# Benchtop soldering robot

**Who needs it and why**
- Electronics assemblers who solder heat sinks, connectors and power boards one joint at a time. By hand, the joints vary with the operator.
- They want a four-axis robot that stands on an existing bench, feeds its own wire, cleans its own tip and is taught from a hand-held panel. Their own fitters look after it.

**Reach and speed**
- Travel 400 x 400 mm across and 100 mm up and down; the iron turns through 330 degrees.
- 600 mm/s across, 400 mm/s vertically, 360 degrees/s in turning.
- Boards up to 300 x 200 mm, centred on the table. The table carries 8 kg of jig and work.
- Returns to a joint within 0.05 mm.

**Soldering**
- 200 W iron, up to 500 °C, earthed tip.
- The tip presses with 5 to 10 N, though board height varies by up to 3 mm.
- Solder wire of 0.5 to 0.8 mm, on reels up to 55 mm across and 40 mm wide, with bores of 16 to 24 mm.

**Site**
- At most 850 mm wide, 800 mm deep and 900 mm high with the axes anywhere in their travel, without panel, leads and hoses. At most 75 kg.
- One socket, 110 or 220 V; shop air at 5 bar through 4 mm tube.
- Flux fume and solder splashes, two shifts a day.

**Safety**
- Emergency stop to IEC 60204-1; nothing restarts by itself.
- The iron must not sink onto the work after a stop or a power cut.

**Business**
- 300 a year, middle of the market: price counts, but so does a long working life.
- Built by a small machine builder who works in metal. Tooling money covers at most ten simple tools, and fitters assemble by hand.

**Design reasoning**

## What the joint asks of the machine

Three load cases size the axes. Masses are estimates.

- **Table:** 8 kg of work and 2 kg of carriage, saddle and plate. Starting at 4 m/s² takes 10 x 4 = 40 N, about 45 N with friction.
- **Head:** about 9 kg with feeder and reel, so nearly the same.
- **Lift:** 2.6 kg with 0.5 kg to spare for tooling. At 10 m/s² upward it needs 2.6 x (9.8 + 10) = 52 N.

The tip must also land gently and stay on the joint while the iron turns.

## What moves, and what drives it

| Choice | Option | At the brief's limits | Result |
|---|---|---|---|
| Layout | Jointed arm, pivot 150 mm behind the field | 585 mm reach; one 1/32 step of a direct motor moves the tip 0.57 mm | Needs a reducer of about 60:1 |
| | Fixed table, travelling bridge | 23 kg x 4 m/s² = 92 N | No reserve in a 100 N drive |
| | Moving table, head on a fixed bridge | 10 kg and 9 kg, at most 45 N each | Chosen |
| X and Y drive | Screw, 20 mm lead | 600 mm/s = 30 rev/s | Too fast for a stepper's torque |
| | Belt, 60 mm a turn | 10 rev/s | Chosen |
| Lift | Screw, 5 mm lead | 400 mm/s = 80 rev/s | Out of reach |
| | Screw, 20 mm lead, with brake | 20 rev/s | Chosen |
| Turning | Iron 50 mm off the shaft's axis | A full turn uses up 100 mm of X and Y | Loses a quarter of both axes |
| | Tip on the shaft's axis | Turning leaves the tip in place | Chosen |

## A stiff portal from plain sections

Two side rails, a 12 mm frame plate and the fascia make the base. The columns stand outside it. Each joint from column to rail or beam has four M8 screws and two 6 mm dowels.

The beam spans 570 mm. Its top and bottom walls alone give 2.1 million mm⁴, so 90 N at mid-span bends it 90 x 570³ / (48 x 70,000 x 2.1 million) = 0.002 mm. Twist and joints will add more than that.

The table runs on two 15 mm rails, 72 mm apart. With all 80 N at the table's side edge, the nearer rail carries 80 x 136 / 72 = 151 N over two blocks, little for guides rated in kilonewtons.

A channel 125 mm wide covers the Y drive. The saddle bridges it, and the carriage's wings pass under its edges with 1.5 mm to spare, so splashes can't fall straight onto the rails.

## X and Y: one belt drive, used twice

A 2 N m stepper on a 20-tooth, 3 mm pulley holds 2 / 0.00955 = 209 N. I count on half of that at speed. Each strand is tensioned to 50 N, so the belt can pass 100 N before one strand goes slack, against 45 N needed.

Rubber buffers stand 4 mm beyond each end of travel. Each must take ½ x 10 x 0.6² = 1.8 J, in an estimated 8 mm; metal meets at 9 mm. A motor still pushing with 100 N adds 0.8 J, so a stiffer buffer must be chosen.

## A lift that must not sink

A 1 N m motor on the 20 mm lead holds about 2π x 1 x 0.9 / 0.02 = 280 N. Half of that at speed is 140 N, against 52 N and about 31 N to spin up rotor and screw, estimated at 0.35 kg cm².

Such a screw runs backward under load: 2.6 x 9.8 x 0.02 / 2π = 0.08 N m. A spring-applied brake of 0.3 N m on the screw's foot closes whenever its current fails.

## Keeping the tip on the joint

A 0.4 N m motor turns the shaft through 3:1, giving 1.2 N m at standstill and about 0.6 N m at speed. About 0.8 kg at 60 mm is 0.003 kg m²; reaching 360 degrees/s in 0.1 s takes 0.19 N m.

The iron's lean is set on curved slots centred on the tip, so a new angle doesn't lose the position. It leans sideways by up to 31 degrees, and fore and aft by 6 degrees either side of 15.

Travel is 165 degrees each way. A finger meets a pin at about 170, so the iron's lead and the wire tube can't wind up.

## Landing and feeding

Driven straight down, the lift could press with over 100 N. So the iron rides on its own 9 mm guide with 4 mm of travel. Its weight and a light spring press the tip with an estimated 7 to 8 N.

Two geared rollers of 15.6 mm pinch the wire. Empty, they stand 0.4 mm apart, so 0.5 mm wire is already gripped. The spring's 14 N acts 56 mm from the lever's pivot and the roller 29 mm from it, which gives 27 N on the wire. The needle's point is changed with the wire.

## Pieces, materials and processes

At 300 a year, five extrusion dies serve seven large pieces. Moulds are kept for the pendant: three of them, which makes eight tools of the ten allowed.

| Pieces | Material | Process | What it asks of the shape |
|---|---|---|---|
| Side rails, fascia, Y cover, columns, beam | 6063-T6 | Extruded, sawn, machined | One section along the length |
| Frame plate | 6061-T6, 12 mm | Laser, then router | Shallow rail seats, round-cornered windows |
| Carriages, saddle, head plate, lift, iron mount | 6061-T6 | Milled | Few set-ups, cutter radii in pockets |
| R shaft, iron body, needle, pivots | Stainless 303 | Turned | Steps that can be reached from the ends |
| Feed rollers | C45 | Turned, knurled, hardened, bore ground | Gear pressed on afterwards |
| Feed gears | Brass | Turned, hobbed | Plain bore |
| Head and bridge covers, decks, tray, controller box | DC01, 1.2 to 3 mm | Laser; many bent | Pressed-in nuts where the sheet is too thin for a thread |
| Pendant shells; keymat | ABS; silicone | Moulded | Draft on the shells, even walls |

Motors, guides, ball screw, bearings, belts, supplies, drivers, switches, drag chain and the soldering cartridge are bought.

## Power, stop and cables

A 36 V supply feeds five 50 V drivers, which leaves 14 V for what the axes return while braking. A 48 V, 200 VA transformer feeds the iron.

The stop button drops a contactor that cuts drivers and iron and releases the brake onto the lift. The contactor holds itself, so only the reset button brings it back.

Five cables climb the left column and cross to the head in a drag chain with a 41 mm bend radius. They end on a 26-pole strip. The iron's lead and the wire tube hang free, because they must follow the turn.

## Assembly and service

1. Rails, floor with its loaded tray, then the frame plate with the Y drive and fascia.
2. Y carriage, cover, saddle and table.
3. Left column, beam, right column, X carriage.
4. Head plate, lift, screw and brake; then chain, head cover, feeder and iron.
5. Controller and rear panel; wiring from above through the frame plate's windows; decks; cleaner.

The right deck comes out backward after two screws; for the left one the cleaner must come off first. The cartridge pulls out once the needle is swung aside and the nut and sleeve are off.

## Check against the brief

| Target | Verdict |
|---|---|
| 400 x 400 x 100 mm, 330 degrees | Met as travel; see below |
| Speeds, 8 kg | Met on calculated forces: 45 of 100 N across, 83 of 140 N in the lift, 0.19 of 0.6 N m in turning |
| 300 x 200 mm board | Met: the tip reaches 179 mm right and 221 mm left of the table's centre, 125 mm in front and 275 mm behind; at the board's left edge the needle can't point at the cleaner |
| 0.05 mm return | To be tested; a 1/32 step is 0.0094 mm |
| 200 W, 500 °C, earthed tip | 200 W and earth met by the bought cartridge and its supply of 48 V x 4.2 A; 500 °C isn't in its specification yet, and must be ordered and tested |
| 5 to 10 N | To be tested |
| 3 mm board variation | Met, 4 mm |
| Wire and reels | Met; the reel drawn is 55 x 40 mm, and cones centre bores of 16 to 24 mm |
| 850 x 800 x 900 mm | Met without the guard: 771 x 709 x 811 mm, the width with the feeder at the right end; to be checked with it, as 79 mm of width and 91 mm of depth are left |
| 75 kg | To be checked with the guard, for which the estimated 66 kg leaves 9 kg |
| Mains and air | Met at 220 V and 5 bar; at 110 V to be tested, as 500 W draws at least 4.5 A through the 6.3 A fuse; if the supplies' power factor lifts that over 6.3 A, fuse and inlet must be rated higher |
| Fume and splashes, two shifts | To be tested; the iron's guide has no seals and may need a cover |
| Iron must not sink | Met at rest, 0.3 against 0.08 N m; stopped at 400 mm/s it runs on about 7 mm, plus 4 mm for each 10 ms until the brake closes: to be tested, and fast descents must end that far above the work |
| Emergency stop, no restart by itself | Restart met by the contactor; IEC 60204-1 to be tested, and a risk assessment must show whether one contactor, which can weld, is enough |
| Price | Not costed; quotes are needed before release |

Trade-offs, of which I accept the second; the others stay open:

- The tip cleaner stands inside the field. Work at table height must stay right of it, which leaves about 360 mm of the 400 mm width, or 310 mm with the needle pointing at it. The buyer has yet to say if that will do; if not, the cleaner must move.
- The field lies 75 mm behind the table's centre. In return, the table comes well forward for loading.
- The tip hangs 317 mm below the lower shaft bearing. A 5 N side force there bends the shaft enough to move it about 0.13 mm. So 1.9 N already uses up the 0.05 mm: the pull of lead and tube must be measured, and the shaft thickened if it is more.
- No axis has an encoder, so a stalled motor loses its place until the next homing. The control must check the home sensors between boards, or the motors need encoders.

The robot is open all round, and that I don't accept: a hand can reach axes at 600 mm/s and a tip at up to 500 °C, even from behind, under the beam. Protection from both is missed. Before release it needs a guard on all four sides, interlocked where it opens, which the model doesn't have. Still to be worked out:

- **Front:** the stop button must stay outside, yet a board 200 mm deep comes within 7 mm of the slope that carries it.
- **Mass:** walls of 3 mm polycarbonate round the present outline, from the deck to the top of the head, weigh 2 x (0.77 + 0.71) x 0.67 x 3.6 = 7.1 kg. That leaves 1.9 kg for frame, hinges and switches.
- **Access:** where it opens for boards, reels and the dross drawer, how it keeps an arm from reaching over the top, and how its switches drop the contactor.

design.py (build123d, millimetres) builds the pieces and their assembly, and ends with product, the parts list, where each made piece names the folder of its shop programs. Part 1 of 5:

FILE: design.py
"""Waterun four-axis benchtop soldering robot: table Y, head X, lift Z, turn R, and a wire feeder."""

import cmath
import math
from collections import Counter
from functools import cache

from build123d import *


UP, DOWN = Vector(0, 0, 1), Vector(0, 0, -1)
LEFT, RIGHT = Vector(-1, 0, 0), Vector(1, 0, 0)
FORE, AFT = Vector(0, -1, 0), Vector(0, 1, 0)
SIDES = (-1, 1)
CUT = Mode.SUBTRACT


def facing(origin, normal, across=None):
    """A place whose z axis is `normal`."""
    return Plane(origin=origin, x_dir=across, z_dir=normal).location


def spot(place, *point):
    """A point of a place's own frame, in the frame that holds the place."""
    return (place * Pos(*point)).position


def heading(place, way):
    return spot(place, *way) - place.position


def grid(width, depth, z=0, x=0, y=0):
    return [(x + i * width / 2, y + j * depth / 2, z) for i in SIDES for j in SIDES]


def sin(degrees):
    return math.sin(math.radians(degrees))


def cos(degrees):
    return math.cos(math.radians(degrees))


def on_arc(radius, angle):
    """A point on a circle about the tip; the angle counts from the vertical."""
    return radius * sin(angle), radius * cos(angle)


# ---------------------------------------------------------------- standard sizes
SHEET, PANEL, PLATE = 1.5, 2, 3  # sheet gauges
LEAD_IN = 0.5  # chamfer at seats and shaft ends
PITCH = {3: 0.5, 4: 0.7, 5: 0.8, 6: 1, 8: 1.25}
CLEARANCE = {3: 3.4, 4: 4.5, 5: 5.5, 6: 6.6, 8: 9}
COUNTERBORE = {3: 6.5, 4: 8, 5: 10, 6: 11, 8: 14}
CAP, BUTTON, FLAT, GRUB = "Cap screw", "Button screw", "Countersunk screw", "Set screw"
STANDARD = {CAP: "ISO4762", BUTTON: "ISO7380", FLAT: "ISO10642", GRUB: "ISO4026"}
HEAD_D = {CAP: {3: 5.5, 4: 7, 5: 8.5, 6: 10, 8: 13}, BUTTON: {3: 5.7, 4: 7.6, 5: 9.5}, FLAT: {3: 6.72, 4: 8.96}}
KEY = {CAP: {3: 2.5, 4: 3, 5: 4, 6: 5, 8: 6}, BUTTON: {3: 2, 4: 2.5, 5: 3}, FLAT: {3: 2, 4: 2.5}, GRUB: {3: 1.5, 4: 2}}
NEMA23 = dict(side=57, bolts=47.14, pilot=38.1, pilot_h=1.6, flange=5, shaft=8, reach=24)
NEMA17 = dict(side=42, bolts=31, pilot=22, pilot_h=2, shaft=5, reach=24)
EG15 = dict(width=15, high=12.5, pitch=60, hole=4.5, bore=7.5, sink=5.3, block=34, total=24, gap=4.5, across=26, thread=6)
MGN12 = dict(width=12, high=8, pitch=25, hole=3.5, bore=6, sink=4.5, block=27, total=13, gap=3, across=20, thread=3.5)
MGN9 = dict(width=9, high=6.5, pitch=20, hole=3.5, bore=6, sink=3.5, block=20, total=10, gap=2, across=15, thread=3)
IDLER_BEARING, FOOT_BEARING, THRUST_BEARING, R_BEARING = (5, 11, 5), (8, 16, 5), (8, 22, 7), (12, 28, 8)  # 685, 688, 708, 6001
BELT_MOTOR, LIFT_MOTOR, SMALL_MOTOR = (57, 76), (57, 51), (42, 40)  # side, length
RING_PRESS, PIN_PRESS = 0.01, 0.03  # a seat is so much smaller than the bearing ring or the pin that is pressed in
SLIP = 0.05  # play of a pin or tongue in its milled slot
CLINCH_HOLE, STUD_D, STUD_L = 4.2, 4, 10  # self-clinching nut M3 and stud M4
SEAT = 1  # depth of a rail's seat; one flank is its shoulder
DSUB_POSTS, DSUB_CUT, DSUB_SHELLS, POST_H = 25, (19, 11), (6.1, 5.9), 4.8  # D-sub shell size E; the socket's and the plug's shell
DSUB_WALL, DSUB_RECESS = 1.5, (32, 12)  # a thicker wall is recessed, so that the flanges mate 6.3 apart
SENSOR_HOLES, SENSOR_FOOT = 19, 3  # slotted optical sensor

# ---------------------------------------------------------------- base
HALF, BASE_Z, DECK_Z = 285, 35, 140
SEAM_Y, REAR_Y = -487, 115
RAIL_END = REAR_Y - PANEL
RAIL_W, LEDGE_W, LEDGE_T, DECK_LEDGE = 24, 50, 10, 6  # side rail
T_SLOT_X, T_SLOT, T_ROOM, T_LIP, T_DEPTH = 271, 5, 9.5, 2.5, 7.5
RIB_Z, RIB_T = (52, 112), 14
FRAME_Z, FRAME_T, FRAME_HALF, FRAME_FRONT = 108, 12, 254, -503
FRAME_TOP = FRAME_Z + FRAME_T
WINDOW_W, WINDOW_X, WINDOWS = 140, 150, ((-335, 250), (-65, 210))  # y and length; drivers, contactor and board are reached through them
FASCIA_HALF, FASCIA_WALL, SLOPE = 275, 3, 21
BROW_Y, NOSE_Y, NOSE_Z, FACE_Y = -507, -572, 97, -552
SILL_Y, SILL_T, FOOT_Y, FOOT_T = -528, 6, -505, 8  # the fascia's inner flanges
CAP_T = HALF - FASCIA_HALF
FASCIA_PORTS = [(-565.5, 103.5), (-546, 41), (-498, 124)]
BUTTON_X, BUTTON_PITCH, BUTTON_DOWN, RESET, STOP_PLACE = -39, 51.5, 33, 3, 4  # six places across the slope; the fourth is the reset, the fifth the stop
BUTTON_D, STOP_D, PANEL_PLAY = 19, 22, 0.5  # their threads; the holes are so much wider
ROCKER_X, ROCKER_Z, ROCKER_CUT = (77, 169), 57, (28, 22)
SOCKET_X, SOCKET_Z = -196, 60
FLOOR_Z, FLOOR_INSET = BASE_Z - SHEET, 3
FEET = [(side * 251, y, FLOOR_Z) for side in SIDES for y in (-440, 55)]
DECK_INNER, DECK_LIFT, DECK_RESTS, DECK_FIXINGS = 54, 2, ((70, -460), (70, -100)), ((70, -300), (30, 100))
SPACER_H = DECK_Z - SHEET - FRAME_TOP
CABLE_Y, CABLE_Z, CABLE_WINDOW, WINDOW_R = 67, 80, (46, 34), 8  # way from the base into the left column

# ---------------------------------------------------------------- belt drive, the same in X and Y
TRAVEL = 400
TEETH, BELT_PITCH, BELT_W, BELT_BACK, PULLEY_D = 20, 3, 15, 1.2, 18.34  # HTD 3M
BELT_SPAN, BELT_Z = 504, 12.5  # between the pulleys; the belt's middle above the bed
MOTOR_SUNK, CARRIAGE_UP = 6, 23  # motor's face below the bed; carriage above it
IDLER_OFF, IDLER_H, SHIM_T = 25, 18, 0.5
IDLER_PIN_D = IDLER_BEARING[0] - 0.01  # g6: it slides through the fork's upper arm and both inner rings, and is pressed into the lower arm
FORK_W, FORK_BACK, FORK_FRONT, FORK_WALL, FORK_H, FORK_BOLTS = (37, 20), 23, 6, 9, 26, 29
NOTCH = (26, 16)  # in a carriage's end; the fork stays clear of it through the buffer's whole stroke
JAW_L, JAW_LOW, JAW_X, BAR_X = 38, 2, (1, PULLEY_D / 2), (PULLEY_D / 2 + BELT_BACK, 17)
JAW_BOLTS, JAW_TAP, JAW_GROOVES, JAW_GROOVE = 24, 9.5, 12, (1.2, 1.9)  # a groove's depth and width
BUFFER_D, BUFFER_L = 16, 25  # 4 beyond each end of the travel; it takes the loaded carriage's 1.8 J in 8, and nothing else meets before 9

# ---------------------------------------------------------------- Y axis and table
Y_MID, Y_POSE = -200, -400
Y_COVER_W, Y_COVER_TOP, Y_COVER_LOW, Y_COVER_WALL = 125, 167, 152.5, 2.5
Y_INSIDE, END_T, END_HALF, END_TOP = 272, 12, 53, 158  # end blocks
Y_ENDS = Y_INSIDE + END_T
PORT_X, PORT_Z, END_SCREW = 57.5, 157.5, (47.5, 145)
Y_RAIL_X, Y_RAIL_L, Y_BLOCK_L, Y_BLOCK_AT = 36, 520, 40, 22
Y_SEAT = FRAME_TOP - SEAT
CARRIAGE_Z, CARRIAGE_T, SADDLE_W, SADDLE_L = FRAME_TOP + CARRIAGE_UP, 8, 150, 86
SADDLE_Z, SADDLE_GAP, SADDLE_ARCH = CARRIAGE_Z + CARRIAGE_T, 128, 170
TABLE_W, TABLE_L, TABLE_T, TABLE_TOP = 200, 150, 8, 190
TABLE_Z = TABLE_TOP - TABLE_T
TABLE_GRID, TABLE_BOLTS = 20, (140, 60)
Y_SENSOR_X, Y_SENSOR_Z, Y_BUFFER_X, Y_SENSOR_WAY = -27, 144, 36, (-27, -467, FRAME_TOP)
FLAG_W, FLAG_BACK, FLAG_REACH, FLAG_HOLES = 20, 5, 30.5, 10

# ---------------------------------------------------------------- columns, bridge and X axis
COLUMN_T, COLUMN_D, COLUMN_WALL, COLUMN_HOLLOW = 25, REAR_Y, 4, (38, 93)  # its hollow
COLUMN_GROOVES, COLUMN_BOLT_Y = (38, 57.5, 77), (20, 104)
BRIDGE_Z, BRIDGE_H, BEAM_WALL = 548, 100, 4.5
BRIDGE_TOP = BRIDGE_Z + BRIDGE_H / 2
LIP_Y, X_SEAT_Y, X_BED_Y, WEB_Y, CHANNEL_W = 11, 21, 31, 37, 40
BEAM_BOLTS, BOSS = [(y, BRIDGE_Z + side * 41) for y in (29, 106) for side in SIDES], 18
X_RAIL_Z, X_RAIL_L, X_BLOCK_L, X_BLOCK_AT, X_BLOCK_HOLES = 31, 550, 45.4, 32, 20
X_CARRIAGE_L, X_CARRIAGE_H, X_ARM_T = 112, 110, 10
X_CARRIAGE_Y = X_BED_Y - CARRIAGE_UP
BRIDGE_COVER_Y, BRIDGE_COVER_H, BRIDGE_CREASE, BRIDGE_RETURN, COVER_SCREW = -12, 84, 27, 8, (304, 16.5)
MOTOR_WINDOW, LID, LID_OFF = (76, 60), (94, 70), -8  # wider on the side where the motor's lead leaves
HATCH_Z, HATCH = 325, (80, 82)
CHAIN_HOLE_X, CHAIN_HOLE = -262, (20, 36)
X_BUFFER = (4.5, BRIDGE_Z + 27)

# ---------------------------------------------------------------- head; x from the head's middle
HEAD_X, HEAD_W, HEAD_FRONT, HEAD_BACK, HEAD_LOW, HEAD_TOP = -192, 120, -170, -14, 482, 803
HEAD_SHEET, HEAD_BEND, HOOD_Y, HOOD_Z = 1.2, 10, 28, 715
HEAD_IN = HEAD_W / 2 - HEAD_SHEET
HEAD_PLATE_T, BOTTOM_T, TOP_T = 10, 8, 6
HEAD_FACE = HEAD_BACK - HEAD_PLATE_T
HEAD_MID_Y = HEAD_BACK - HEAD_PLATE_T / 2
HEAD_WINDOW = (-20, 710, 44, 11)  # cable way, too low for a finger: x, z, width, height
LEAD_HOLE, GROMMET_HOLE, LEAD_SLOT = (-31, 520), 10, 8  # where the iron's lead leaves: y, z
Z_RANGE = (-65, 35)
Z_RAIL_Z, Z_RAIL_L, Z_BLOCK_L, Z_BLOCK_Z, Z_BLOCK_HOLES = 582, 180, 34.7, (579, 615), 15
SLIDE_X, SLIDE_Z, SLIDE_T, GROOVE = (-50, 30), (561, 637), 10, 1.5
SLIDE_BACK = HEAD_FACE + SEAT - MGN12["total"]
SLIDE_FACE = SLIDE_BACK - SLIDE_T
ARM_Z, ARM_T, ARM_HALF, ARM_FRONT = 608, 12, 54, -151
ARM_TOP = ARM_Z + ARM_T
SCREW_Y, SCREW_D, SCREW_LEAD, JOURNAL = -66, 12, 20, 8  # ball screw 1220
NUT_D, NUT_L, NUT_FLANGE, NUT_FLANGE_T, NUT_FLATS, NUT_BOLTS = 24, 35, 40, 10, 30, 32
THRUST_Z, THRUST_H, THRUST_W, THRUST_FRONT, THRUST_BOLTS = 678, 18, 56, -86, 28
THRUST_TOP, THRUST_PROUD = THRUST_Z + THRUST_H, 0.3  # the bearings stand proud of their block, so that the cap clamps them
COLLAR_H, SCREW_TOP, COUPLING_Z, COUPLING_L, FOOT_RELIEF = 3.5, 718, 707, 25, 13
Z_MOTOR_Z, MOTOR_PLATE_T, MOTOR_PLATE_W = 744, 10, 60
BRAKE_D, BRAKE_H, BRAKE_BOLTS, BRAKE_DISC, BRAKE_FLAT = 36, 20, 28, (20, 2, 14), 3.5  # the disc's diameter, thickness and height
Z_FLAG_Y, Z_FLAG_Z, Z_FLAG_H, Z_SENSOR, PAD_AT = -30, 629, 16, (52, 671), (22, -41)
PAD_D, PAD_H = 10, 5  # the slide's rubber stops, just beyond each end of its travel
R_X, R_Y, R_LIMIT = -21, -125, 165
SHAFT_D, SHAFT_LOW, R_JOURNAL, SHAFT_TOP, SHAFT_FLAT = 15, 428, 12, 653, 5
HOUSING_D, HOUSING_Z, HOUSING_BOLTS, SPIGOT, WAVE_H, FLOAT = 44, 561, 36, 2, 2, 0.6
HOUSING_TOP = ARM_Z + SPIGOT
R_SPACER_L = HOUSING_TOP - FLOAT - HOUSING_Z - 2 * R_BEARING[2]
R_FLAG_Z, R_FLAG_R, R_STOP_R, R_BELT_Z, R_SPAN, R_TAKE_UP = 624.5, 31, 28.5, 632, 48.3, 3
R_SECTOR, R_SECTOR_R, R_SENSOR_R = 82, 26, 36.5
R_TEETH, R_PULLEY_D, R_BELT_W, R_BELT_BACK = (20, 60), (12.22, 37.69), 6, 0.6  # GT2
R_PULLEY_HALF, R_HUB, R_GRUB_Z = 4.5, 7, 8

# ---------------------------------------------------------------- drag chain, 15 x 30
LINK_PITCH, LINK_H, LINK_W, LINK_SIDE, LINKS, LYING = 25, 20, 40, 2.5, 25, 10  # the first ten links never lift
CHAIN_Y, CHAIN_R, CHAIN_LIFT, CHAIN_END_L, LINK_PIN, LINK_BEND = 65, 41, 0.5, 32, 6, 40
CHAIN_START = (-210, BRIDGE_TOP + CHAIN_LIFT + LINK_H / 2)
CHAIN_END = (HEAD_X + 40, 702)
SHELF_Z, SHELF_X, SHELF_LOW = CHAIN_END[1] - CHAIN_LIFT - LINK_H / 2, (-4, 28), 650

# ---------------------------------------------------------------- iron and its mount; from the tip, which lies on the R axis
TIP_Z, IRON_LEAN = 248, 15
CLAMP_Z, CLAMP_H, CLAMP_X, CLAMP_Y, SLIT = SHAFT_LOW - TIP_Z, 15, (-14, 23), (-12, 17.5), 1.5
CUSHION, CUSHION_RAIL_L, CUSHION_BLOCK_L, CUSHION_BLOCK_Z, CUSHION_BLOCK_HOLES, LEG_Y = 4, 45, 39.9, 170.5, 16, 8  # the iron's sprung slide
BLOCK_ROOM = 0.5  # beside the cushion's block, in its groove
LEG_LOW, CUSHION_SEAT = CLAMP_Z + CLAMP_H - CUSHION_RAIL_L, CLAMP_Y[1] - SEAT
POST_X, POST_Z, POST_D, POST_GROOVE, POST_REACH = 17, (160, 188), 6.4, 5, 6  # the spring's posts; their grooves stand so far behind the arc
SPRING_D, SPRING_WIRE = 8, 0.7
SPRING_L = POST_Z[1] - POST_Z[0] + POST_GROOVE + SPRING_WIRE  # its hooks pass round the posts
ARC_Y, ARC_TOP = CUSHION_SEAT + MGN9["total"] - GROOVE, 193
ARC_R, ARC_W, ARC_T, ARC_SLOT, ARC_ANGLES = 134, 32, 5, 8, (-7, 42)
ARC_BOLT_ANGLES, ARC_SWING, ARC_INDEX, ARC_WASHER_T = (-2, 4.5), (-0.5, 31), range(12, 38, 5), 2
TONGUE_ANGLES, TONGUE_H = (-2, 7), 3
FOOT_THICK, FIN_X, FIN_FRONT, FIN_Z, FIN_NOSE_Z = 8, (14, 22), -68, (74, 144), 104
HOLDER_S, HOLDER_H, HOLDER_Y, LEAN_SWING = 92, 24, (-28, 24), 6
LEAN_BOLT_R, LEAN_PIN_R, LEAN_ANGLES = 100, 112, (-11, 10)  # the holder's screws and pins
IRON_D, IRON_TOP, NOSE_S, NOSE_THREAD, IRON_BORE, IRON_COLLAR = 22, 158, 68, 16, 8, (25, 2)
SLEEVE_D, SLEEVE_BORE, SLEEVE_S, SLEEVE_FLANGE, SLEEVE_DRAW = 12, 9.8, 16, 14.5, 1
TIP_SHANK, TIP_SHOULDER, TIP_L, HEATER_D, HEATER_S, CONTACT_L = 7, 18, 45, 5, (15, 110), 15
IRON_SOCKET_BORE, IRON_SOCKET_S = 10.5, (113, 150)
ROD_AT, ROD_D, ROD_S, SWIVEL_S = (-8, -22), 4, (41, 110), 34
SWIVEL_W, SWIVEL_BACK, SWIVEL_TOP, SWIVEL_CLAMP_Z, EYE_D, EYE_Z = 12, -15, 18, 13, 8, (-10, 5)
NEEDLE_D, NEEDLE_S, POINT_BORE, POINT_STUD, ROD_CLAMP_Z, THUMB_L = 5, (7, 20, 54), 0.84, 4, 5, 10
TUBE_D, TUBE_GRIP = 3, 8  # the PTFE feed tube is screwed so deep into an M3 thread at each end

# ---------------------------------------------------------------- feeder; from the drive roller's axis on the body's right face
FEEDER_AT = (-62, -48, 700)
BODY_X, BODY_Y, BODY_Z, FRONT_LOW = -60, (-32, 28), (-57, 43), -37
FEEDER_PLATE_T, FEEDER_PLATE_X, FEEDER_PLATE_Z, FEEDER_TAB_X = 6, (-65, 2), (-93, 63), -41
MOTOR_ROOM, MOTOR_WALL = 45, 4
PLUG_X, PLUG_W, PLUG_TOP, PLUG_DEEP = -44, 14, -11, 7
FEEDER_CABLE_X, PLUG_WAY = -52, (-47.5, -15.5)
ROLLER_D, ROLLER_X, GEAR_X, GEAR_SEAT, MODULE, GEAR_TEETH = 15.6, (8.5, 14.5), (15, 19), 9, 0.8, 20
ROLLER_SPAN, BACKLASH, GEAR_PRESS, ROLLER_END = MODULE * GEAR_TEETH, 0.08, 0.03, 19.9
WIRE_X, WIRE_Y, WIRE_WAY, FUNNEL_D = sum(ROLLER_X) / 2, -8.2, 2, 4  # the way lies where the middle of a 0.8 wire runs
LEVER_T, LEVER_W, LEVER_Y, PIVOT_Z, PIVOT_D, PRESS_Z, LEVER_OPEN, LEVER_TOP = 8, 11, -22, -29, 6, 27, 3, 60
GUIDE_X, GUIDE_Z, GUIDE_BACK, GUIDE_BOLTS, WIRE_SENSOR_H = 20, (10, 33), 18, [(1, 28), (13, 28)], 10
PRESS_SPRING, PRESS_SPRING_L, SPOOL_SPRING, FERRULE_L, FERRULE_STUD = (7.6, 0.9), 12.5, (11, 0.9), 43, 8  # a spring's outside and wire
SPOOL_AT, SPOOL_LEAN, SPOOL_D, SPOOL_L, SPOOL_BORE, SPINDLE_D = (-74, 34, 746), 35, 55, 40, 19, 8
SPOOL_COLLAR, COIL_D, SPOOL_SPRING_L, KNOB_H = 4, 42, 35, 16
CONE_D, CONE_H, CONE_RIM, CONE_SEAT = 25, 7, 2, 4  # the reel's face lies so far from a cone's back
SPOOL_S = SPOOL_COLLAR + CONE_SEAT
KNOB_S = SPOOL_S + SPOOL_L + CONE_SEAT + SPOOL_SPRING_L
SPOOL_ARM_W, SPOOL_ARM_LOW = 30, 645

# ---------------------------------------------------------------- temperature controller and tip cleaner
BOX_W, BOX_Y, BOX_Z, BOX_LIP = 100, (-50, 70), (222, 506), 14
METER_AT, METER_CUT, METER_WINDOW, HEATER_SWITCH_AT = (-361, 441), (45, 92), (40, 54), (-387, 251)
TOROID_AT, TOROID_D, TOROID_H, BOX_CABLE, BOX_HOLE = (10, 335), 110, 45, (55, 420), 20
FUSE_AT, FUSE_D = (-385, 335), 12
SOLID_RELAY, RELAY_AT, RELAY_HOLES = (45, 58, 23), (-342, 25), 47.6
CLEANER_X, CLEANER_Y, CLEANER_T = (-HALF, -172), (-159, -9), 6
TRAP_X, TRAP_Y, TRAP_H = (-242, -182), (-153, -10), 85
TRAP_Z = DECK_Z + CLEANER_T
NOZZLE, NOZZLE_Z, JETS = (46, 10, 18), 209, (7, 12)
AIR_FRONT, AIR_REAR = (-228, 161), (-197, 161)  # the rear fitting
DRAWER_SHEET, DRAWER_LIP, DRAWER_PLAY, DRAWER_KNOB_Z = 1.2, 6, 0.5, 12
MAGNET_AT, MAGNET_D, MAGNET_H = (-226, -78, TRAP_Z + PANEL), 8, 5

# ---------------------------------------------------------------- electrics in the base
TRAY_HALF, TRAY_Y, STANDOFF_D, STANDOFF_H = 225, (-495, 15), 7.1, 8
TRAY_Z = FLOOR_Z + STANDOFF_H
TRAY_TOP = TRAY_Z + PLATE
SUPPLY_36, SUPPLY_36_AT, SUPPLY_36_HOLES = (115, 215, 30), (10, -120), (50, 150)
SUPPLY_24, SUPPLY_24_AT, SUPPLY_24_HOLES = (97, 99, 30), (10, -340), 55
DRIVER, DRIVER_HOLES, DRIVER_AT = (76, 118, 34), 112, [(125, -395), (125, -275), (125, -110)]  # Y, X, Z
SMALL_DRIVER, SMALL_DRIVER_HOLES, SMALL_DRIVER_AT = (55, 86, 20), 79, [(-110, -125), (-110, -35)]  # R, feed
STOP_RELAY, VALVE = (45, 66, 56), (24, 32, 44)
DRIVER_EAR, TERMINAL_Z, SUPPLY_THREAD = 3, 12, 6  # a unit's foot; the height of a supply's terminals, and the depth of its threads
STOP_RELAY_AT, STOP_RELAY_HOLES, VALVE_AT, VALVE_HOLES, EARTH_AT = (195, -410), 58, (-180, -60), 24, (60, 5)
LOCK_WASHER_T, LUG_T, LUG_L = 0.5, 1, 16
EARTH_BAR, EARTH_BAR_AT, EARTH_BAR_HOLES, EARTH_PITCH = (9, 70, 12), (195, -25), 62, 8
EARTH_WAYS = [(k - 2.5) * EARTH_PITCH for k in range(6)]
BOARD, BOARD_AT, BOARD_HOLES, BOARD_UP, BOARD_T = (110, 170), (-135, -350), (100, 160), 8, 1.6
BOARD_PLUGS = {"Y": (47, -62), "X": (47, -44), "Z": (47, -26), "R": (47, -8), "feed": (47, 10), "supply": (47, 28), "relay": (47, 44), "fan": (47, 60),
               "pendant": (-47, -62), "buttons": (-47, -40), "Y home": (-47, -19), "X home": (-47, -4), "head": (-47, 15), "signals": (-47, 41), "valve": (-47, 62)}
CABLE_BEND, RISER_X, RISER_Z, SWITCH_BACK = 3.3, -HALF - COLUMN_T / 2, 70, FACE_Y + 22  # a bend's radius in diameters; the way up the column; the rockers' tabs
REAR_Z, INLET_X, INLET_CUT, INLET_HOLES = 72, 190, (28, 31), 36
FAN_X, FAN, FAN_T, FAN_HOLES = 100, 60, 15, 50
IO_X, REGULATOR_X, AIR_X, BULKHEAD_HOLE = -60, -165, (-115, -220), 8.2  # air out, air in

# ---------------------------------------------------------------- teach pendant; x across, y up its face, z out of it
PENDANT_AT, PENDANT_LEAN = (-381, -531, 156), 15
PENDANT_HALF, GRIP_HALF, PENDANT_L, SHOULDER_Y, WAIST_Y, CROWN = 55.5, 40, 208, 20, -6, 7
FRONT_H, BACK_H, SHELL, DRAFT = 12, 18, 3, 1  # depths
SCREEN, SCREEN_Y, DISPLAY = (70, 53), 63, (76, 61, 3.5)
KEY_SIZE, KEY_COLUMNS, KEY_ROWS, KEY_TOP = (12.5, 10), (-23.1, -7.7, 7.7, 23.1), (-36, -48, -60, -72), 14
JOG_AT, JOG_PITCH, FUNCTION_Y = (-7.7, -10), (15.4, 13.8), 18.5
KEYS = [  # x, y, width, height
    *[(x, y, *KEY_SIZE) for y in KEY_ROWS for x in KEY_COLUMNS],
    *[(x, FUNCTION_Y, width, KEY_SIZE[1]) for x, width in ((KEY_COLUMNS[0], KEY_SIZE[0]), (0, 19), (KEY_COLUMNS[3], KEY_SIZE[0]))],
    *[(KEY_COLUMNS[3], JOG_AT[1] + j * JOG_PITCH[1], *KEY_SIZE) for j in (-1, 0, 1)],
    *[(JOG_AT[0] + i * JOG_PITCH[0], JOG_AT[1] + j * JOG_PITCH[1], *((9, 8) if i or j else (14, 14))) for i in (-1, 0, 1) for j in (-1, 0, 1)],
]
KEYPAD, KEYPAD_Y = (64, 108), -27
MAT_T, MAT_WEB, MAT_RIM, PLUNGER_D, PLUNGER_Z = 4, 0.8, 1, 3.5, 2.6  # the switches, PTS810, are 2.5 high
KEYPAD_Z = FRONT_H - SHELL - MAT_T
PENDANT_PLUGS = {"lead": -72, "screen": 20}  # under the board
KEYPAD_POSTS = [(x, y) for x in (-30, 30) for y in (-75, -42, -10, 22)]
SHELL_BOSSES = [(side * x, y) for side in SIDES for x, y in ((28, -88), (44, 32), (44, 86))]
PENDANT_SOCKET_Z, PLUG_L, PLUG_WING, LEAD_D, TAIL_LYING = -7.5, 34, 18, 5, 32

# ---------------------------------------------------------------- places
SIDE_RAIL = {side: Pos(side * HALF, SEAM_Y, BASE_Z) for side in SIDES}
FRAME = Pos(0, Y_MID, FRAME_Z)
FASCIA = Pos(0, SEAM_Y, BASE_Z)
FASCIA_CAP = {side: Pos(side * FASCIA_HALF, SEAM_Y, BASE_Z) for side in SIDES}
SLOPE_FACE = Pos(0, BROW_Y, DECK_Z) * Rot(SLOPE, 0, 0)
CONTROLS = [SLOPE_FACE * Pos(BUTTON_X + k * BUTTON_PITCH, -BUTTON_DOWN, 0) for k in range(6)]
STOP, BUTTONS = CONTROLS[STOP_PLACE], CONTROLS[:STOP_PLACE] + CONTROLS[STOP_PLACE + 1:]
ROCKERS = [facing((x, FACE_Y, ROCKER_Z), FORE, RIGHT) for x in ROCKER_X]
FLOOR, TRAY = Pos(0, Y_MID, FLOOR_Z), Pos(0, Y_MID, TRAY_Z)
REAR_PANEL = Pos(0, RAIL_END, BASE_Z)
DECK = Pos(0, Y_MID, DECK_Z - SHEET / 2)
LINER = facing((-HALF - COLUMN_WALL, CABLE_Y, CABLE_Z), RIGHT, AFT)
Y_BED = Pos(0, Y_MID - Y_INSIDE + IDLER_OFF, FRAME_TOP)  # a bed's frame: at the idler, y toward the motor, z away from the bed
X_BED = facing((IDLER_OFF - HALF, X_BED_Y, BRIDGE_Z), FORE, DOWN)
BEDS = (Y_BED, X_BED)
BELT_MOTORS = [bed * Pos(0, BELT_SPAN, -MOTOR_SUNK) for bed in BEDS]
Y_CARRIAGE = Pos(0, Y_POSE, CARRIAGE_Z)
X_CARRIAGE = facing((HEAD_X, X_CARRIAGE_Y, BRIDGE_Z), FORE, DOWN)
CARRIAGES = (Y_CARRIAGE, X_CARRIAGE)
END_BLOCKS = [Pos(0, Y_MID, FRAME_TOP) * Rot(0, 0, turn) * Pos(0, -Y_INSIDE, 0) for turn in (0, 180)]
END_PLATES = [Pos(0, Y_MID, DECK_Z) * Rot(0, 0, turn) * Pos(0, -Y_ENDS, 0) for turn in (0, 180)]
Y_COVER = Pos(0, Y_MID, Y_COVER_TOP)
Y_RAILS = [Pos(side * Y_RAIL_X, Y_MID, Y_SEAT) for side in SIDES]
Y_BLOCKS = [Pos(x, y, Y_SEAT) for x, y, _ in grid(2 * Y_RAIL_X, 2 * Y_BLOCK_AT, y=Y_POSE)]
SADDLE, TABLE = Pos(0, Y_POSE, SADDLE_Z), Pos(0, Y_POSE, TABLE_Z)
COLUMN = {side: Pos(side * HALF, 0, BASE_Z) for side in SIDES}
COLUMN_CAPS = [Pos(side * (HALF + COLUMN_T / 2), COLUMN_D / 2, BRIDGE_TOP) for side in SIDES]
HATCH_AT = facing((-HALF, CABLE_Y, HATCH_Z), RIGHT, AFT)
BEAM = Pos(0, 0, BRIDGE_Z)
COVER_BLOCKS = [Pos(0, 0, BRIDGE_Z) * Rot(0, turn, 0) * Pos(HALF, 0, 0) for turn in (0, 180)]
MOTOR_LID = facing((BELT_MOTORS[1].position.X + LID_OFF, REAR_Y, BRIDGE_Z), AFT, RIGHT)
X_RAILS = [facing((0, X_SEAT_Y, BRIDGE_Z + side * X_RAIL_Z), FORE, DOWN) for side in SIDES]
X_BLOCKS = [X_CARRIAGE * Pos(x, y, -MGN12["total"]) for x, y, _ in grid(2 * X_RAIL_Z, 2 * X_BLOCK_AT)]
HEAD = Pos(HEAD_X, 0, 0)
HEAD_PLATE = HEAD * Pos(0, HEAD_BACK, HEAD_LOW + BOTTOM_T)
HEAD_BOTTOM, HEAD_LID = HEAD * Pos(0, HEAD_BACK, HEAD_LOW), HEAD * Pos(0, HEAD_BACK, HEAD_TOP - TOP_T)
HOOD = HEAD * Pos(0, HOOD_Y, HOOD_Z)
Z_RAIL = HEAD * facing((0, HEAD_FACE + SEAT, Z_RAIL_Z), FORE, RIGHT)
Z_BLOCKS = [Z_RAIL * Pos(0, z - Z_RAIL_Z, 0) for z in Z_BLOCK_Z]
SLIDE = HEAD * Pos(0, SLIDE_BACK, SLIDE_Z[0])
Z_AXIS, R_AXIS = HEAD * Pos(0, SCREW_Y, 0), HEAD * Pos(R_X, R_Y, 0)
ARM, THRUST = Z_AXIS * Pos(0, 0, ARM_Z), Z_AXIS * Pos(0, 0, THRUST_Z)
THRUST_CAP, MOTOR_PLATE = Z_AXIS * Pos(0, 0, THRUST_TOP), Z_AXIS * Pos(0, 0, Z_MOTOR_Z - MOTOR_PLATE_T)
Z_MOTOR = Z_AXIS * facing((0, 0, Z_MOTOR_Z), DOWN, FORE)
BRAKE = Z_AXIS * Pos(0, 0, HEAD_LOW + BOTTOM_T)
HOUSING, R_MOTOR = R_AXIS * Pos(0, 0, HOUSING_Z), R_AXIS * Pos(R_SPAN, 0, ARM_TOP - MOTOR_SUNK)
SENSORS = [  # Y, X, Z, R; the nose or the jaws point along y
    Pos(Y_SENSOR_X, Y_MID - Y_INSIDE - END_T / 2, Y_SENSOR_Z),
    Pos(-TRAVEL / 2 - 25, 32, BRIDGE_TOP) * Rot(0, 0, 180),
    HEAD * facing((Z_SENSOR[0], HEAD_FACE, Z_SENSOR[1]), FORE, UP),
    R_AXIS * Pos(0, R_SENSOR_R, ARM_TOP) * Rot(0, 0, 180),
]
FLAGS = [Y_CARRIAGE * Pos(Y_SENSOR_X, 7 - SADDLE_L / 2, CARRIAGE_T) * Rot(0, 0, 180), HEAD * Pos(-25, -8, BRIDGE_Z + X_CARRIAGE_H / 2)]
Z_FLAG = HEAD * Pos(SLIDE_X[1], SLIDE_FACE, Z_FLAG_Z)
SHELF = HEAD * Pos(0, HEAD_BACK, SHELF_Z)
CHAIN_ENDS = [Pos(x, CHAIN_Y, z) for x, z in (CHAIN_START, CHAIN_END)]
JUNCTION = HEAD * facing((-6, HEAD_BACK, 765), AFT, RIGHT)
TIP = R_AXIS * Pos(0, 0, TIP_Z)
IRON = TIP * Rot(IRON_LEAN, 0, 0)
SHAFT_CLAMP, HOLDER = TIP * Pos(0, 0, CLAMP_Z), IRON * Pos(0, 0, HOLDER_S)
ARC = TIP * Pos(0, ARC_Y, 0)
CUSHION_RAIL, CUSHION_BLOCK = [TIP * facing((0, CUSHION_SEAT, z), AFT, LEFT) for z in (LEG_LOW + CUSHION_RAIL_L / 2, CUSHION_BLOCK_Z)]
STOP_POST, SPRING_POST = [TIP * facing((POST_X, y, z), AFT) for y, z in zip((CLAMP_Y[1], ARC_Y + ARC_T), POST_Z)]
SWIVEL = IRON * Pos(0, ROD_AT[1], SWIVEL_S)
NEEDLE_ANGLE = math.degrees(math.atan2(-ROD_AT[1], SWIVEL_S))
NEEDLE = IRON * Rot(NEEDLE_ANGLE, 0, 0)
EYE = SWIVEL * Rot(NEEDLE_ANGLE, 0, 0) * facing((0, 0, 0), RIGHT, UP)
FEEDER = Pos(*FEEDER_AT)
FEEDER_PLATE, FEEDER_FRONT = FEEDER * Pos(0, BODY_Y[1], 0), FEEDER * Pos(0, BODY_Y[0], 0)
FEEDER_BRACKET = FEEDER_PLATE * Pos(0, FEEDER_PLATE_T, 0)
DRIVE_AXIS, PINCH_AXIS = [FEEDER * facing((0, y, 0), RIGHT, AFT) for y in (0, -ROLLER_SPAN)]
FEED_MOTOR = DRIVE_AXIS * Pos(0, 0, -MOTOR_WALL)
LEVER, PIVOT = FEEDER * Pos(0, LEVER_Y, PIVOT_Z), FEEDER * facing((0, LEVER_Y, PIVOT_Z), RIGHT)
PRESS = FEEDER * facing((LEVER_T / 2, LEVER_Y + LEVER_W / 2, PRESS_Z), FORE)
GUIDES = {side: FEEDER * Pos(WIRE_X, WIRE_Y, side * GUIDE_Z[0]) for side in SIDES}  # outlet -1, inlet 1
WIRE_SENSORS = {side: FEEDER * Pos(WIRE_X, WIRE_Y, side * GUIDE_Z[1]) for side in SIDES}
FERRULE = WIRE_SENSORS[-1] * facing((0, 0, -WIRE_SENSOR_H), DOWN)
SPOOL_ARM = Pos(*SPOOL_AT)
SPINDLE = SPOOL_ARM * Rot(90 - SPOOL_LEAN, 0, 0)
BOX = Pos(-HALF - COLUMN_T, 0, BOX_Z[0])
METER = facing((METER_AT[0], BOX_Y[0], METER_AT[1]), FORE, RIGHT)
HEATER_SWITCH = facing((HEATER_SWITCH_AT[0], BOX_Y[0], HEATER_SWITCH_AT[1]), FORE, UP)
TOROID = facing((-HALF - COLUMN_T - SHEET, *TOROID_AT), LEFT)
HEATER_RELAY = Pos(*RELAY_AT, BOX_Z[0] + SHEET)
FUSE = facing((FUSE_AT[0], BOX_Y[1], FUSE_AT[1]), AFT, RIGHT)
BOX_GROMMET = facing((-HALF - COLUMN_T, *BOX_CABLE), RIGHT)
EARTHS = {  # on the bare inner face; the lug points along y
    "tray": Pos(*EARTH_AT, TRAY_TOP) * Rot(0, 0, -90),
    "rear panel": facing((150, RAIL_END, 95), FORE, LEFT),
    "chassis": facing((-HALF - COLUMN_T - SHEET, 25, 445), LEFT, AFT),
    "case": facing((-HALF - COLUMN_T - BOX_W + SHEET, 25, 445), RIGHT, FORE),
    "frame plate": facing((*EARTH_AT, FRAME_Z), DOWN, AFT),
    "fascia": Pos(210, -535, BASE_Z + SILL_T),
}
EARTH_STUDS = {name: EARTHS[name] * Pos(0, 0, -wall) for name, wall in (("tray", PLATE), ("rear panel", PANEL), ("chassis", SHEET), ("case", SHEET))}
RELAY_STUDS = [HEATER_RELAY * Pos(0, y, -SHEET) for y in (-RELAY_HOLES / 2, RELAY_HOLES / 2)]
CLEANER, TRAP = Pos(CLEANER_X[0], CLEANER_Y[0], DECK_Z), Pos(TRAP_X[1], TRAP_Y[0], TRAP_Z)
DRAWER = Pos(TRAP_X[0], TRAP_Y[0], TRAP_Z + PANEL)
NOZZLE_AT = Pos(HEAD_X + R_X, TRAP_Y[0], NOZZLE_Z)
BULKHEADS = [facing((AIR_FRONT[0], TRAP_Y[0], AIR_FRONT[1]), FORE, RIGHT), facing((AIR_REAR[0], TRAP_Y[1], AIR_REAR[1]), AFT, RIGHT), *[facing((x, REAR_Y, REAR_Z), AFT, UP) for x in AIR_X]]
INLET, REGULATOR = [facing((x, REAR_Y, REAR_Z), AFT, RIGHT) for x in (INLET_X, REGULATOR_X)]
FAN_AT = facing((FAN_X, RAIL_END, REAR_Z), FORE, RIGHT)
MOTION_BOARD = Pos(*BOARD_AT, TRAY_TOP + BOARD_UP)
PENDANT = Pos(*PENDANT_AT) * Rot(90 - PENDANT_LEAN, 0, 0)
SOCKET_WALLS = (DSUB_WALL, DSUB_WALL, PANEL)
SOCKETS = [  # on the face that the jack posts stand on: the base's pendant socket, the pendant's own, and the outside signals
    facing((SOCKET_X, FACE_Y + FASCIA_WALL - DSUB_WALL, SOCKET_Z), FORE, RIGHT),
    PENDANT * Pos(0, -PENDANT_L / 2, 0) * Rot(DRAFT, 0, 0) * facing((0, SHELL - DSUB_WALL, PENDANT_SOCKET_Z), FORE, RIGHT),
    facing((IO_X, REAR_Y, REAR_Z), AFT, RIGHT),
]
TAIL_L = (spot(SOCKETS[1], 0, 0, POST_H + PLUG_L).Z - LEAD_D / 2) / cos(PENDANT_LEAN - DRAFT)
BUFFERS = [*[end * facing((Y_BUFFER_X, 0, CARRIAGE_UP + CARRIAGE_T / 2), AFT) for end in END_BLOCKS], *[facing((side * HALF, *X_BUFFER), LEFT * side) for side in SIDES]]
GROMMET = HEAD * facing((-HEAD_W / 2, *LEAD_HOLE), LEFT)
THUMB_SCREWS = [  # two with their tips on the rod, and one that draws the needle's eye
    *[IRON * facing((ROD_AT[0] - ROD_D / 2 - THUMB_L, ROD_AT[1], s), LEFT) for s in (HOLDER_S + ROD_CLAMP_Z, SWIVEL_S + SWIVEL_CLAMP_Z)],
    SWIVEL * facing((SWIVEL_BACK, 0, 0), LEFT),
]


# ---------------------------------------------------------------- features that many pieces share
def outline(points, mode=Mode.ADD):
    """Adds a polygon to the sketch; a third number rounds that corner."""
    face = Face(Wire.make_polygon([point[:2] for point in points]))
    for radius in {point[2] for point in points if len(point) == 3}:
        corners = [Vector(point[:2]) for point in points if point[2:] == (radius,)]
        face = face.fillet_2d(radius, [v for v in face.vertices() if any((Vector(v) - corner).length < 1e-6 for corner in corners)])
    add(face, mode=mode)


def mirrored(half):
    """A whole outline from its right half."""
    return [*half, *[(-x, *rest) for x, *rest in reversed(half)]]


def strip(points, thickness, radius):
    """Adds the section of a bent sheet: one face follows the points, and the metal lies to their left."""
    corners = [Vector(point) for point in points]
    normals = [UP.cross(b - a).normalized() for a, b in zip(corners, corners[1:])]
    near, far = [points[0]], [tuple(corners[0] + normals[0] * thickness)[:2]]
    for corner, a, b in zip(corners[1:], normals, normals[1:]):
        radii = (radius + thickness, radius) if a.cross(b).Z > 0 else (radius, radius + thickness)
        near.append((corner.X, corner.Y, radii[0]))
        far.append((*tuple(corner + (a + b) * (thickness / (1 + a.dot(b))))[:2], radii[1]))
    outline([*near, points[-1], tuple(corners[-1] + normals[-1] * thickness)[:2], *reversed(far)])


def block(x, y, z, mode=Mode.ADD):
    """A box between two values on each axis."""
    with Locations((min(x), min(y), min(z))):
        Box(abs(x[1] - x[0]), abs(y[1] - y[0]), abs(z[1] - z[0]), align=Align.MIN, mode=mode)


def about(width, middle=0):
    return middle - width / 2, middle + width / 2


def rounds(d, points, way, length, mode=Mode.ADD):
    """Cylinders that start at the points and run along `way`."""
    with Locations(*[facing(point, way) for point in points]):
        Cylinder(d / 2, length, align=(Align.CENTER, Align.CENTER, Align.MIN), mode=mode)


def holes(d, points, way, depth):
    rounds(d, points, way, depth, CUT)


def cones(d, points, way, depth):
    """90 degree countersinks, d across at the face."""
    with Locations(*[facing(point, way) for point in points]):
        Cone(d / 2, d / 2 - depth, depth, align=(Align.CENTER, Align.CENTER, Align.MIN), mode=CUT)


def seat(d, point, way, depth):
    """A bore with its lead-in."""
    holes(d, [point], way, depth)
    cones(d + 2 * LEAD_IN, [point], way, LEAD_IN)


def tapped(d, points, way, depth):
    """Blind threads; the core hole goes three pitches further."""
    holes(d, points, way, depth)
    holes(d - PITCH[d], points, way, depth + 3 * PITCH[d])


def stud_holes(piece, studs, wall):
    holes(STUD_D, inside(piece, *[stud.position for stud in studs]), heading(piece.inverse() * studs[0], UP), wall)


def pocket(place, size, radius, depth):
    """A rounded rectangle cut against the place's z axis."""
    face = Face.make_rect(*size)
    extrude(place * (face.fillet_2d(radius, face.vertices()) if radius else face), depth, dir=heading(place, DOWN), mode=CUT)


def turned(profile, mode=Mode.ADD):
    """Revolves (diameter, z) points about z."""
    revolve(Face(Wire.make_polygon([(d / 2, 0, z) for d, z in profile])), Axis.Z, mode=mode)


def hexagon(flats, z, mode=Mode.ADD):
    corners = [(flats / 2 / cos(30) * cos(a), flats / 2 / cos(30) * sin(a), z[0]) for a in range(0, 360, 60)]
    extrude(Face(Wire.make_polygon(corners)), z[1] - z[0], dir=UP, mode=mode)


def inside(piece, *points):
    """Points of the product, in the frame of the piece that stands at `piece`."""
    return [spot(piece.inverse(), *point) for point in points]


COPIES = Counter()


def numbered(name, count):
    """The names of a piece's next copies."""
    COPIES[name] += count
    return [f"{name}-{COPIES[name] - k}" for k in reversed(range(count))]


class Screws:
    """A pattern of like screws. It gives the holes to the pieces that it passes and enters, and its copies to the assembly.

    points lie on the outer face, in `frames`; `out` points out of it; the heads are `sink` deep; the thread begins `grip` under them.
    Those whose numbers are in `bonded` lie on a serrated washer, which cuts through the coat and so earths the piece.
    """

    patterns = []

    def __init__(self, kind, d, length, out, points, grip, sink=0, frames=(Pos(),), body="frame", bonded=()):
        self.kind, self.d, self.length, self.grip, self.sink, self.body, self.bonded = kind, d, length, grip, sink, body, bonded
        self.name = f"{kind} M{d}x{length}"
        self.out = heading(frames[0], out)
        self.points = [spot(frame, *point) for frame in frames for point in points]
        self.seats = [facing(point - self.out * sink, self.out) for point in self.points]
        self.names, self.washers = numbered(self.name, len(self.points)), numbered(f"Contact washer M{d}", len(bonded))
        Screws.patterns.append(self)

    @classmethod
    def places(cls, *size):
        return [place * Pos(0, 0, LOCK_WASHER_T if k in screws.bonded else 0) for screws in cls.patterns if (screws.kind, screws.d, screws.length) == size for k, place in enumerate(screws.seats)]

    @classmethod
    def washer_places(cls, d):
        return [screws.seats[k] for screws in cls.patterns if screws.d == d for k in screws.bonded]

    def under(self, piece, depth):
        return inside(piece, *[point - self.out * depth for point in self.points]), heading(piece.inverse(), -self.out)

    def clear(self, piece):
        """Clearance holes, with their counterbores or countersinks."""
        holes(CLEARANCE[self.d], *self.under(piece, 0), self.sink + self.grip)
        if self.sink:
            holes(COUNTERBORE[self.d], *self.under(piece, 0), self.sink)
        if self.kind == FLAT:
            cones(HEAD_D[FLAT][self.d], *self.under(piece, 0), (HEAD_D[FLAT][self.d] - CLEARANCE[self.d]) / 2)

    def tap(self, piece, through=None, depth=None):
        """Threads: through a wall so thick, or blind and two pitches past the tip."""
        if through:
            holes(self.d, *self.under(piece, self.sink + self.grip), through)
        else:
            tapped(self.d, *self.under(piece, self.sink + self.grip), depth or math.ceil(self.length - self.grip + 2 * PITCH[self.d]))

    def clinch(self, piece, wall):
        """Holes for self-clinching nuts, in a sheet that is too thin for a thread."""
        holes(CLINCH_HOLE, *self.under(piece, self.sink + self.grip), wall)

    def nuts(self, wall=0):
        """The places of nuts behind the grip, and behind a sheet so thick."""
        return [facing(point - self.out * (self.sink + self.grip + wall), -self.out) for point in self.points]


class Dowels:
    """Dowel pins that are pressed into `host` (side -1) and slip into its mate (1); points lie in the joint's face."""

    patterns = []

    def __init__(self, host, way, points, frame=Pos(), name="Dowel"):
        self.host, self.name, (self.d, self.length) = host, name, DOWEL_SIZES[name]
        self.way, self.points, self.names = heading(frame, way), [spot(frame, *point) for point in points], numbered(name, len(points))
        self.deep = self.length / 2 + 2
        Dowels.patterns.append(self)

    @classmethod
    def places(cls, name):
        return [facing(point - pins.way * (pins.length / 2), pins.way) for pins in cls.patterns if pins.name == name for point in pins.points]

    def slot_floor(self, piece):
        return spot(piece.inverse(), *(self.points[0] + self.way * self.deep))

    def ream(self, piece, side, depth=None):
        """Through a wall so thick, or blind and 2 past the pin's end. The mate takes the first pin in a slot that points to the second."""
        (first, second), way = inside(piece, *self.points), heading(piece.inverse(), self.way * side)
        if side < 0:
            holes(self.d - PIN_PRESS, [first, second], way, depth or self.deep)
        else:
            holes(self.d, [second], way, depth or self.deep)
            with BuildSketch(Plane(first, x_dir=second - first, z_dir=way)) as slot:
                SlotOverall(self.d + DOWEL_SLOT, self.d + SLIP)
            extrude(slot.sketch, self.deep, dir=way, mode=CUT)


def pitched(length, pitch, every=1):
    """The places of a rail's holes, centred on its length."""
    count = int((length - 10) // pitch) + 1
    return [(k - (count - 1) / 2) * pitch for k in range(0, count, every)]


# ---------------------------------------------------------------- fastenings, but for those in covers, table and feeder
# Set screws, tensioning screws, plain nuts and every screw that rides on an axis go in with medium thread-locker.
DOWEL_D, FRAME_DOWEL_D, FRAME_DOWEL = 4, 6, "Frame dowel"
DOWEL_SLOT = 1  # a pin's room along its slot
DOWEL_SIZES = {"Dowel": (DOWEL_D, 12), FRAME_DOWEL: (FRAME_DOWEL_D, 20)}
CONTACT_WASHER_D = {3: 5.5, 4: 7, 6: 10, 8: 13}
SIDE_NAME, FRAME_BOLT_X = {-1: "Left", 1: "Right"}, 244
FRAME_SCREWS = Screws(CAP, 6, 20, UP, [(side * FRAME_BOLT_X, y, FRAME_TOP) for side in SIDES for y in (-460, -280, -100, 80)], FRAME_T, bonded=(3, 7))
FRAME_DOWELS = {side: Dowels(f"{SIDE_NAME[side]} side rail-1", UP, [(side * FRAME_BOLT_X, y, FRAME_Z) for y in (-370, -10)], name=FRAME_DOWEL) for side in SIDES}
FASCIA_SCREWS = Screws(CAP, 5, 20, DOWN, [(x, -496, FRAME_Z) for x in (-220, -100, 100, 220)], FRAME_T)
CAP_SCREWS = {side: Screws(FLAT, 4, 20, RIGHT * side, [(side * HALF, y, z) for y, z in FASCIA_PORTS], CAP_T) for side in SIDES}
FLOOR_SCREWS = Screws(BUTTON, 4, 8, DOWN, [(side * 245, y, FLOOR_Z) for side in SIDES for y in (-350, -190, -30)], SHEET, bonded=(2,))
SILL_SCREWS = Screws(BUTTON, 4, 8, DOWN, [(x, -535, FLOOR_Z) for x in (-130, 0, 130)], SHEET)
REAR_SCREWS = Screws(BUTTON, 4, 10, AFT, [(side * 248, REAR_Y, z) for side in SIDES for z in (BASE_Z + LEDGE_T / 2, FRAME_Z - LEDGE_T / 2)], PANEL)

DECK_SCREWS = Screws(BUTTON, 3, 6, UP, [(side * x, y, DECK_Z) for side in SIDES for x, y in DECK_FIXINGS], SHEET, bonded=(1, 3))
DECK_SPACERS = [(side * x, y, FRAME_TOP) for side in SIDES for x, y in DECK_RESTS + DECK_FIXINGS]
TRAY_SCREWS = Screws(BUTTON, 4, 8, UP, [(side * 215, y, TRAY_TOP) for side in SIDES for y in (-485, -240, 5)], PLATE)
STANDOFFS = [(point.X, point.Y, FLOOR_Z) for point in TRAY_SCREWS.points]
SUPPLY_SCREWS = Screws(BUTTON, 4, 8, DOWN, grid(*SUPPLY_36_HOLES, TRAY_Z, *SUPPLY_36_AT), PLATE)
LOGIC_SCREWS = Screws(BUTTON, 3, 8, DOWN, [(SUPPLY_24_AT[0], y, TRAY_Z) for y in about(SUPPLY_24_HOLES, SUPPLY_24_AT[1])], PLATE)
TRAY_UNITS = [*[(at, DRIVER_HOLES) for at in DRIVER_AT], *[(at, SMALL_DRIVER_HOLES) for at in SMALL_DRIVER_AT], (STOP_RELAY_AT, STOP_RELAY_HOLES), (VALVE_AT, VALVE_HOLES), (EARTH_BAR_AT, EARTH_BAR_HOLES)]
UNIT_SCREWS = Screws(CAP, 3, 6, UP, [(x, y, TRAY_TOP + DRIVER_EAR) for (x, middle), span in TRAY_UNITS for y in about(span, middle)], DRIVER_EAR)
EARTH_SCREWS = {name: Screws(BUTTON, 4, 6, UP, [(0, 0, LOCK_WASHER_T + LUG_T)], LOCK_WASHER_T + LUG_T, frames=[EARTHS[name]]) for name in ("frame plate", "fascia")}
BOARD_SCREWS = Screws(BUTTON, 3, 6, UP, grid(*BOARD_HOLES, BOARD_T), BOARD_T, frames=[MOTION_BOARD])
BOARD_SPACERS = grid(*BOARD_HOLES, TRAY_TOP, *BOARD_AT)
INLET_SCREWS = Screws(BUTTON, 3, 8, UP, [(x, 0, PLATE) for x in about(INLET_HOLES)], PLATE + PANEL, frames=[INLET])
FAN_SCREWS = Screws(BUTTON, 3, 20, DOWN, grid(FAN_HOLES, FAN_HOLES, -PANEL), PANEL + FAN_T, frames=[FAN_AT])
Y_RAIL_SCREWS = Screws(CAP, 4, 16, UP, [(0, y, EG15["high"]) for y in pitched(Y_RAIL_L, EG15["pitch"])], EG15["high"] - EG15["sink"], EG15["sink"], Y_RAILS)
X_RAIL_SCREWS = Screws(CAP, 3, 10, UP, [(0, y, MGN12["high"]) for y in pitched(X_RAIL_L, MGN12["pitch"], 3)], MGN12["high"] - MGN12["sink"], MGN12["sink"], X_RAILS)
Z_RAIL_SCREWS = Screws(CAP, 3, 10, UP, [(0, y, MGN12["high"]) for y in pitched(Z_RAIL_L, MGN12["pitch"], 2)], MGN12["high"] - MGN12["sink"], MGN12["sink"], [Z_RAIL], "head")
NEMA23_BOLTS = grid(NEMA23["bolts"], NEMA23["bolts"], -NEMA23["flange"])
BELT_MOTOR_SCREWS = [Screws(CAP, 4, 10, DOWN, NEMA23_BOLTS, NEMA23["flange"], frames=[motor]) for motor in BELT_MOTORS]
PULLEY_SCREWS = [Screws(GRUB, 4, 5, RIGHT, [(8.5, BELT_SPAN, 0)], 0, frames=[bed], body=body) for bed, body in zip(BEDS, ("Y rotor", "X rotor"))]
TENSION_SCREWS = [Screws(CAP, 4, 20, AFT, [(x, FORK_WALL - FORK_BACK, BELT_Z) for x in about(FORK_BOLTS)], FORK_WALL - FORK_BACK + IDLER_OFF, frames=[bed]) for bed in BEDS]
JAW_SCREWS = [Screws(CAP, 3, 16, UP, [(sum(x) / 2, y, CARRIAGE_T) for x in (JAW_X, BAR_X) for y in about(JAW_BOLTS)], CARRIAGE_T, frames=[carriage], body=body) for carriage, body in zip(CARRIAGES, ("table", "head"))]
Y_BLOCK_SCREWS = Screws(CAP, 4, 12, UP, [(x, 0, EG15["total"] + CARRIAGE_T) for x in about(EG15["across"])], CARRIAGE_T, frames=Y_BLOCKS, body="table")
X_BLOCK_SCREWS = Screws(CAP, 3, 8, UP, grid(MGN12["across"], X_BLOCK_HOLES, MGN12["total"] + CARRIAGE_T), 5, CARRIAGE_T - 5, X_BLOCKS, "head")
Z_BLOCK_SCREWS = Screws(CAP, 3, 8, UP, grid(MGN12["across"], Z_BLOCK_HOLES, MGN12["total"] + SLIDE_T), 5, SLIDE_T - 5, Z_BLOCKS, "slide")
END_BLOCK_SCREWS = Screws(CAP, 5, 20, DOWN, [(x, -END_T / 2, -FRAME_T) for x in about(84)], FRAME_T, frames=END_BLOCKS)
END_PLATE_SCREWS = [Screws(BUTTON, 3, 10, FORE, [(side * x, -PLATE, z - DECK_Z) for side in SIDES for x, z in ((PORT_X, PORT_Z), END_SCREW)], PLATE, frames=[plate]) for plate in END_PLATES]
SADDLE_SCREWS = Screws(CAP, 4, 25, UP, grid(TABLE_BOLTS[0] - 1, 28, TABLE_Z - SADDLE_Z), 18, TABLE_Z - SADDLE_Z - 18, [SADDLE], "table")
TABLE_SCREWS = Screws(CAP, 5, 12, UP, grid(*TABLE_BOLTS, TABLE_T), 3, TABLE_T - 3, [TABLE], "table")
SADDLE_DOWELS = Dowels("Y carriage-1", UP, [(x, 0, 0) for x in about(TABLE_BOLTS[0] - 1)], SADDLE)
SENSOR_SCREWS = [Screws(CAP, 3, 8, UP, [(x, 0, SENSOR_FOOT) for x in about(SENSOR_HOLES)], SENSOR_FOOT, frames=[sensor], body=body) for sensor, body in zip(SENSORS, ("frame", "frame", "head", "slide"))]
FLAG_SCREWS = [Screws(BUTTON, 3, 6, UP, [(x, 0, SHEET) for x in about(FLAG_HOLES)], SHEET, frames=[flag], body=body) for flag, body in zip(FLAGS, ("table", "head"))]
COLUMN_SCREWS = {side: Screws(CAP, 8, 30, RIGHT * side, [(side * (HALF + COLUMN_T), y, z) for y in COLUMN_BOLT_Y for z in RIB_Z], 16, COLUMN_T - 16, bonded=(3,)) for side in SIDES}
COLUMN_DOWELS = {side: Dowels(f"{SIDE_NAME[side]} side rail-1", RIGHT * side, [(side * HALF, y, z) for y, z in zip((7, 33), RIB_Z)], name=FRAME_DOWEL) for side in SIDES}
BEAM_SCREWS = {side: Screws(CAP, 8, 30, RIGHT * side, [(side * (HALF + COLUMN_T), y, z) for y, z in BEAM_BOLTS], 16, COLUMN_T - 16, bonded=(3,)) for side in SIDES}
BEAM_DOWELS = {side: Dowels("Beam-1", RIGHT * side, [(side * HALF, BEAM_BOLTS[0][0], z) for z in about(54, BRIDGE_Z)], name=FRAME_DOWEL) for side in SIDES}
COLUMN_CAP_SCREWS = Screws(BUTTON, 4, 10, UP, [(0, y, PLATE) for y in about(83)], PLATE, frames=COLUMN_CAPS)
HATCH_SCREWS = Screws(BUTTON, 3, 8, UP, grid(HATCH[0] - 10, HATCH[1] - 12, PLATE), PLATE, frames=[HATCH_AT])
LID_SCREWS = Screws(BUTTON, 3, 6, UP, grid(LID[0] - 9, 40, SHEET), SHEET, frames=[MOTOR_LID])
BRIDGE_COVER_SCREWS = Screws(BUTTON, 4, 20, FORE, [(i * COVER_SCREW[0], BRIDGE_COVER_Y, BRIDGE_Z + j * COVER_SCREW[1]) for i in SIDES for j in SIDES], -BRIDGE_COVER_Y)
ARM_MID = (X_CARRIAGE_H - X_ARM_T) / 2
HEAD_SCREWS = Screws(CAP, 5, 16, FORE, [(x, HEAD_FACE, z) for x in about(80) for z in about(2 * ARM_MID, BRIDGE_Z)], 4.5, HEAD_PLATE_T - 4.5, [HEAD], "head")
HEAD_DOWELS = Dowels("X carriage-1", FORE, [(side * -13, HEAD_BACK, BRIDGE_Z + side * ARM_MID) for side in SIDES], HEAD)
BOTTOM_SCREWS = Screws(BUTTON, 4, 16, DOWN, [(x, HEAD_MID_Y, HEAD_LOW) for x in about(50)], BOTTOM_T, frames=[HEAD], body="head")
TOP_SCREWS = Screws(FLAT, 4, 16, UP, [(x, HEAD_MID_Y, HEAD_TOP) for x in about(50)], TOP_T, frames=[HEAD], body="head")
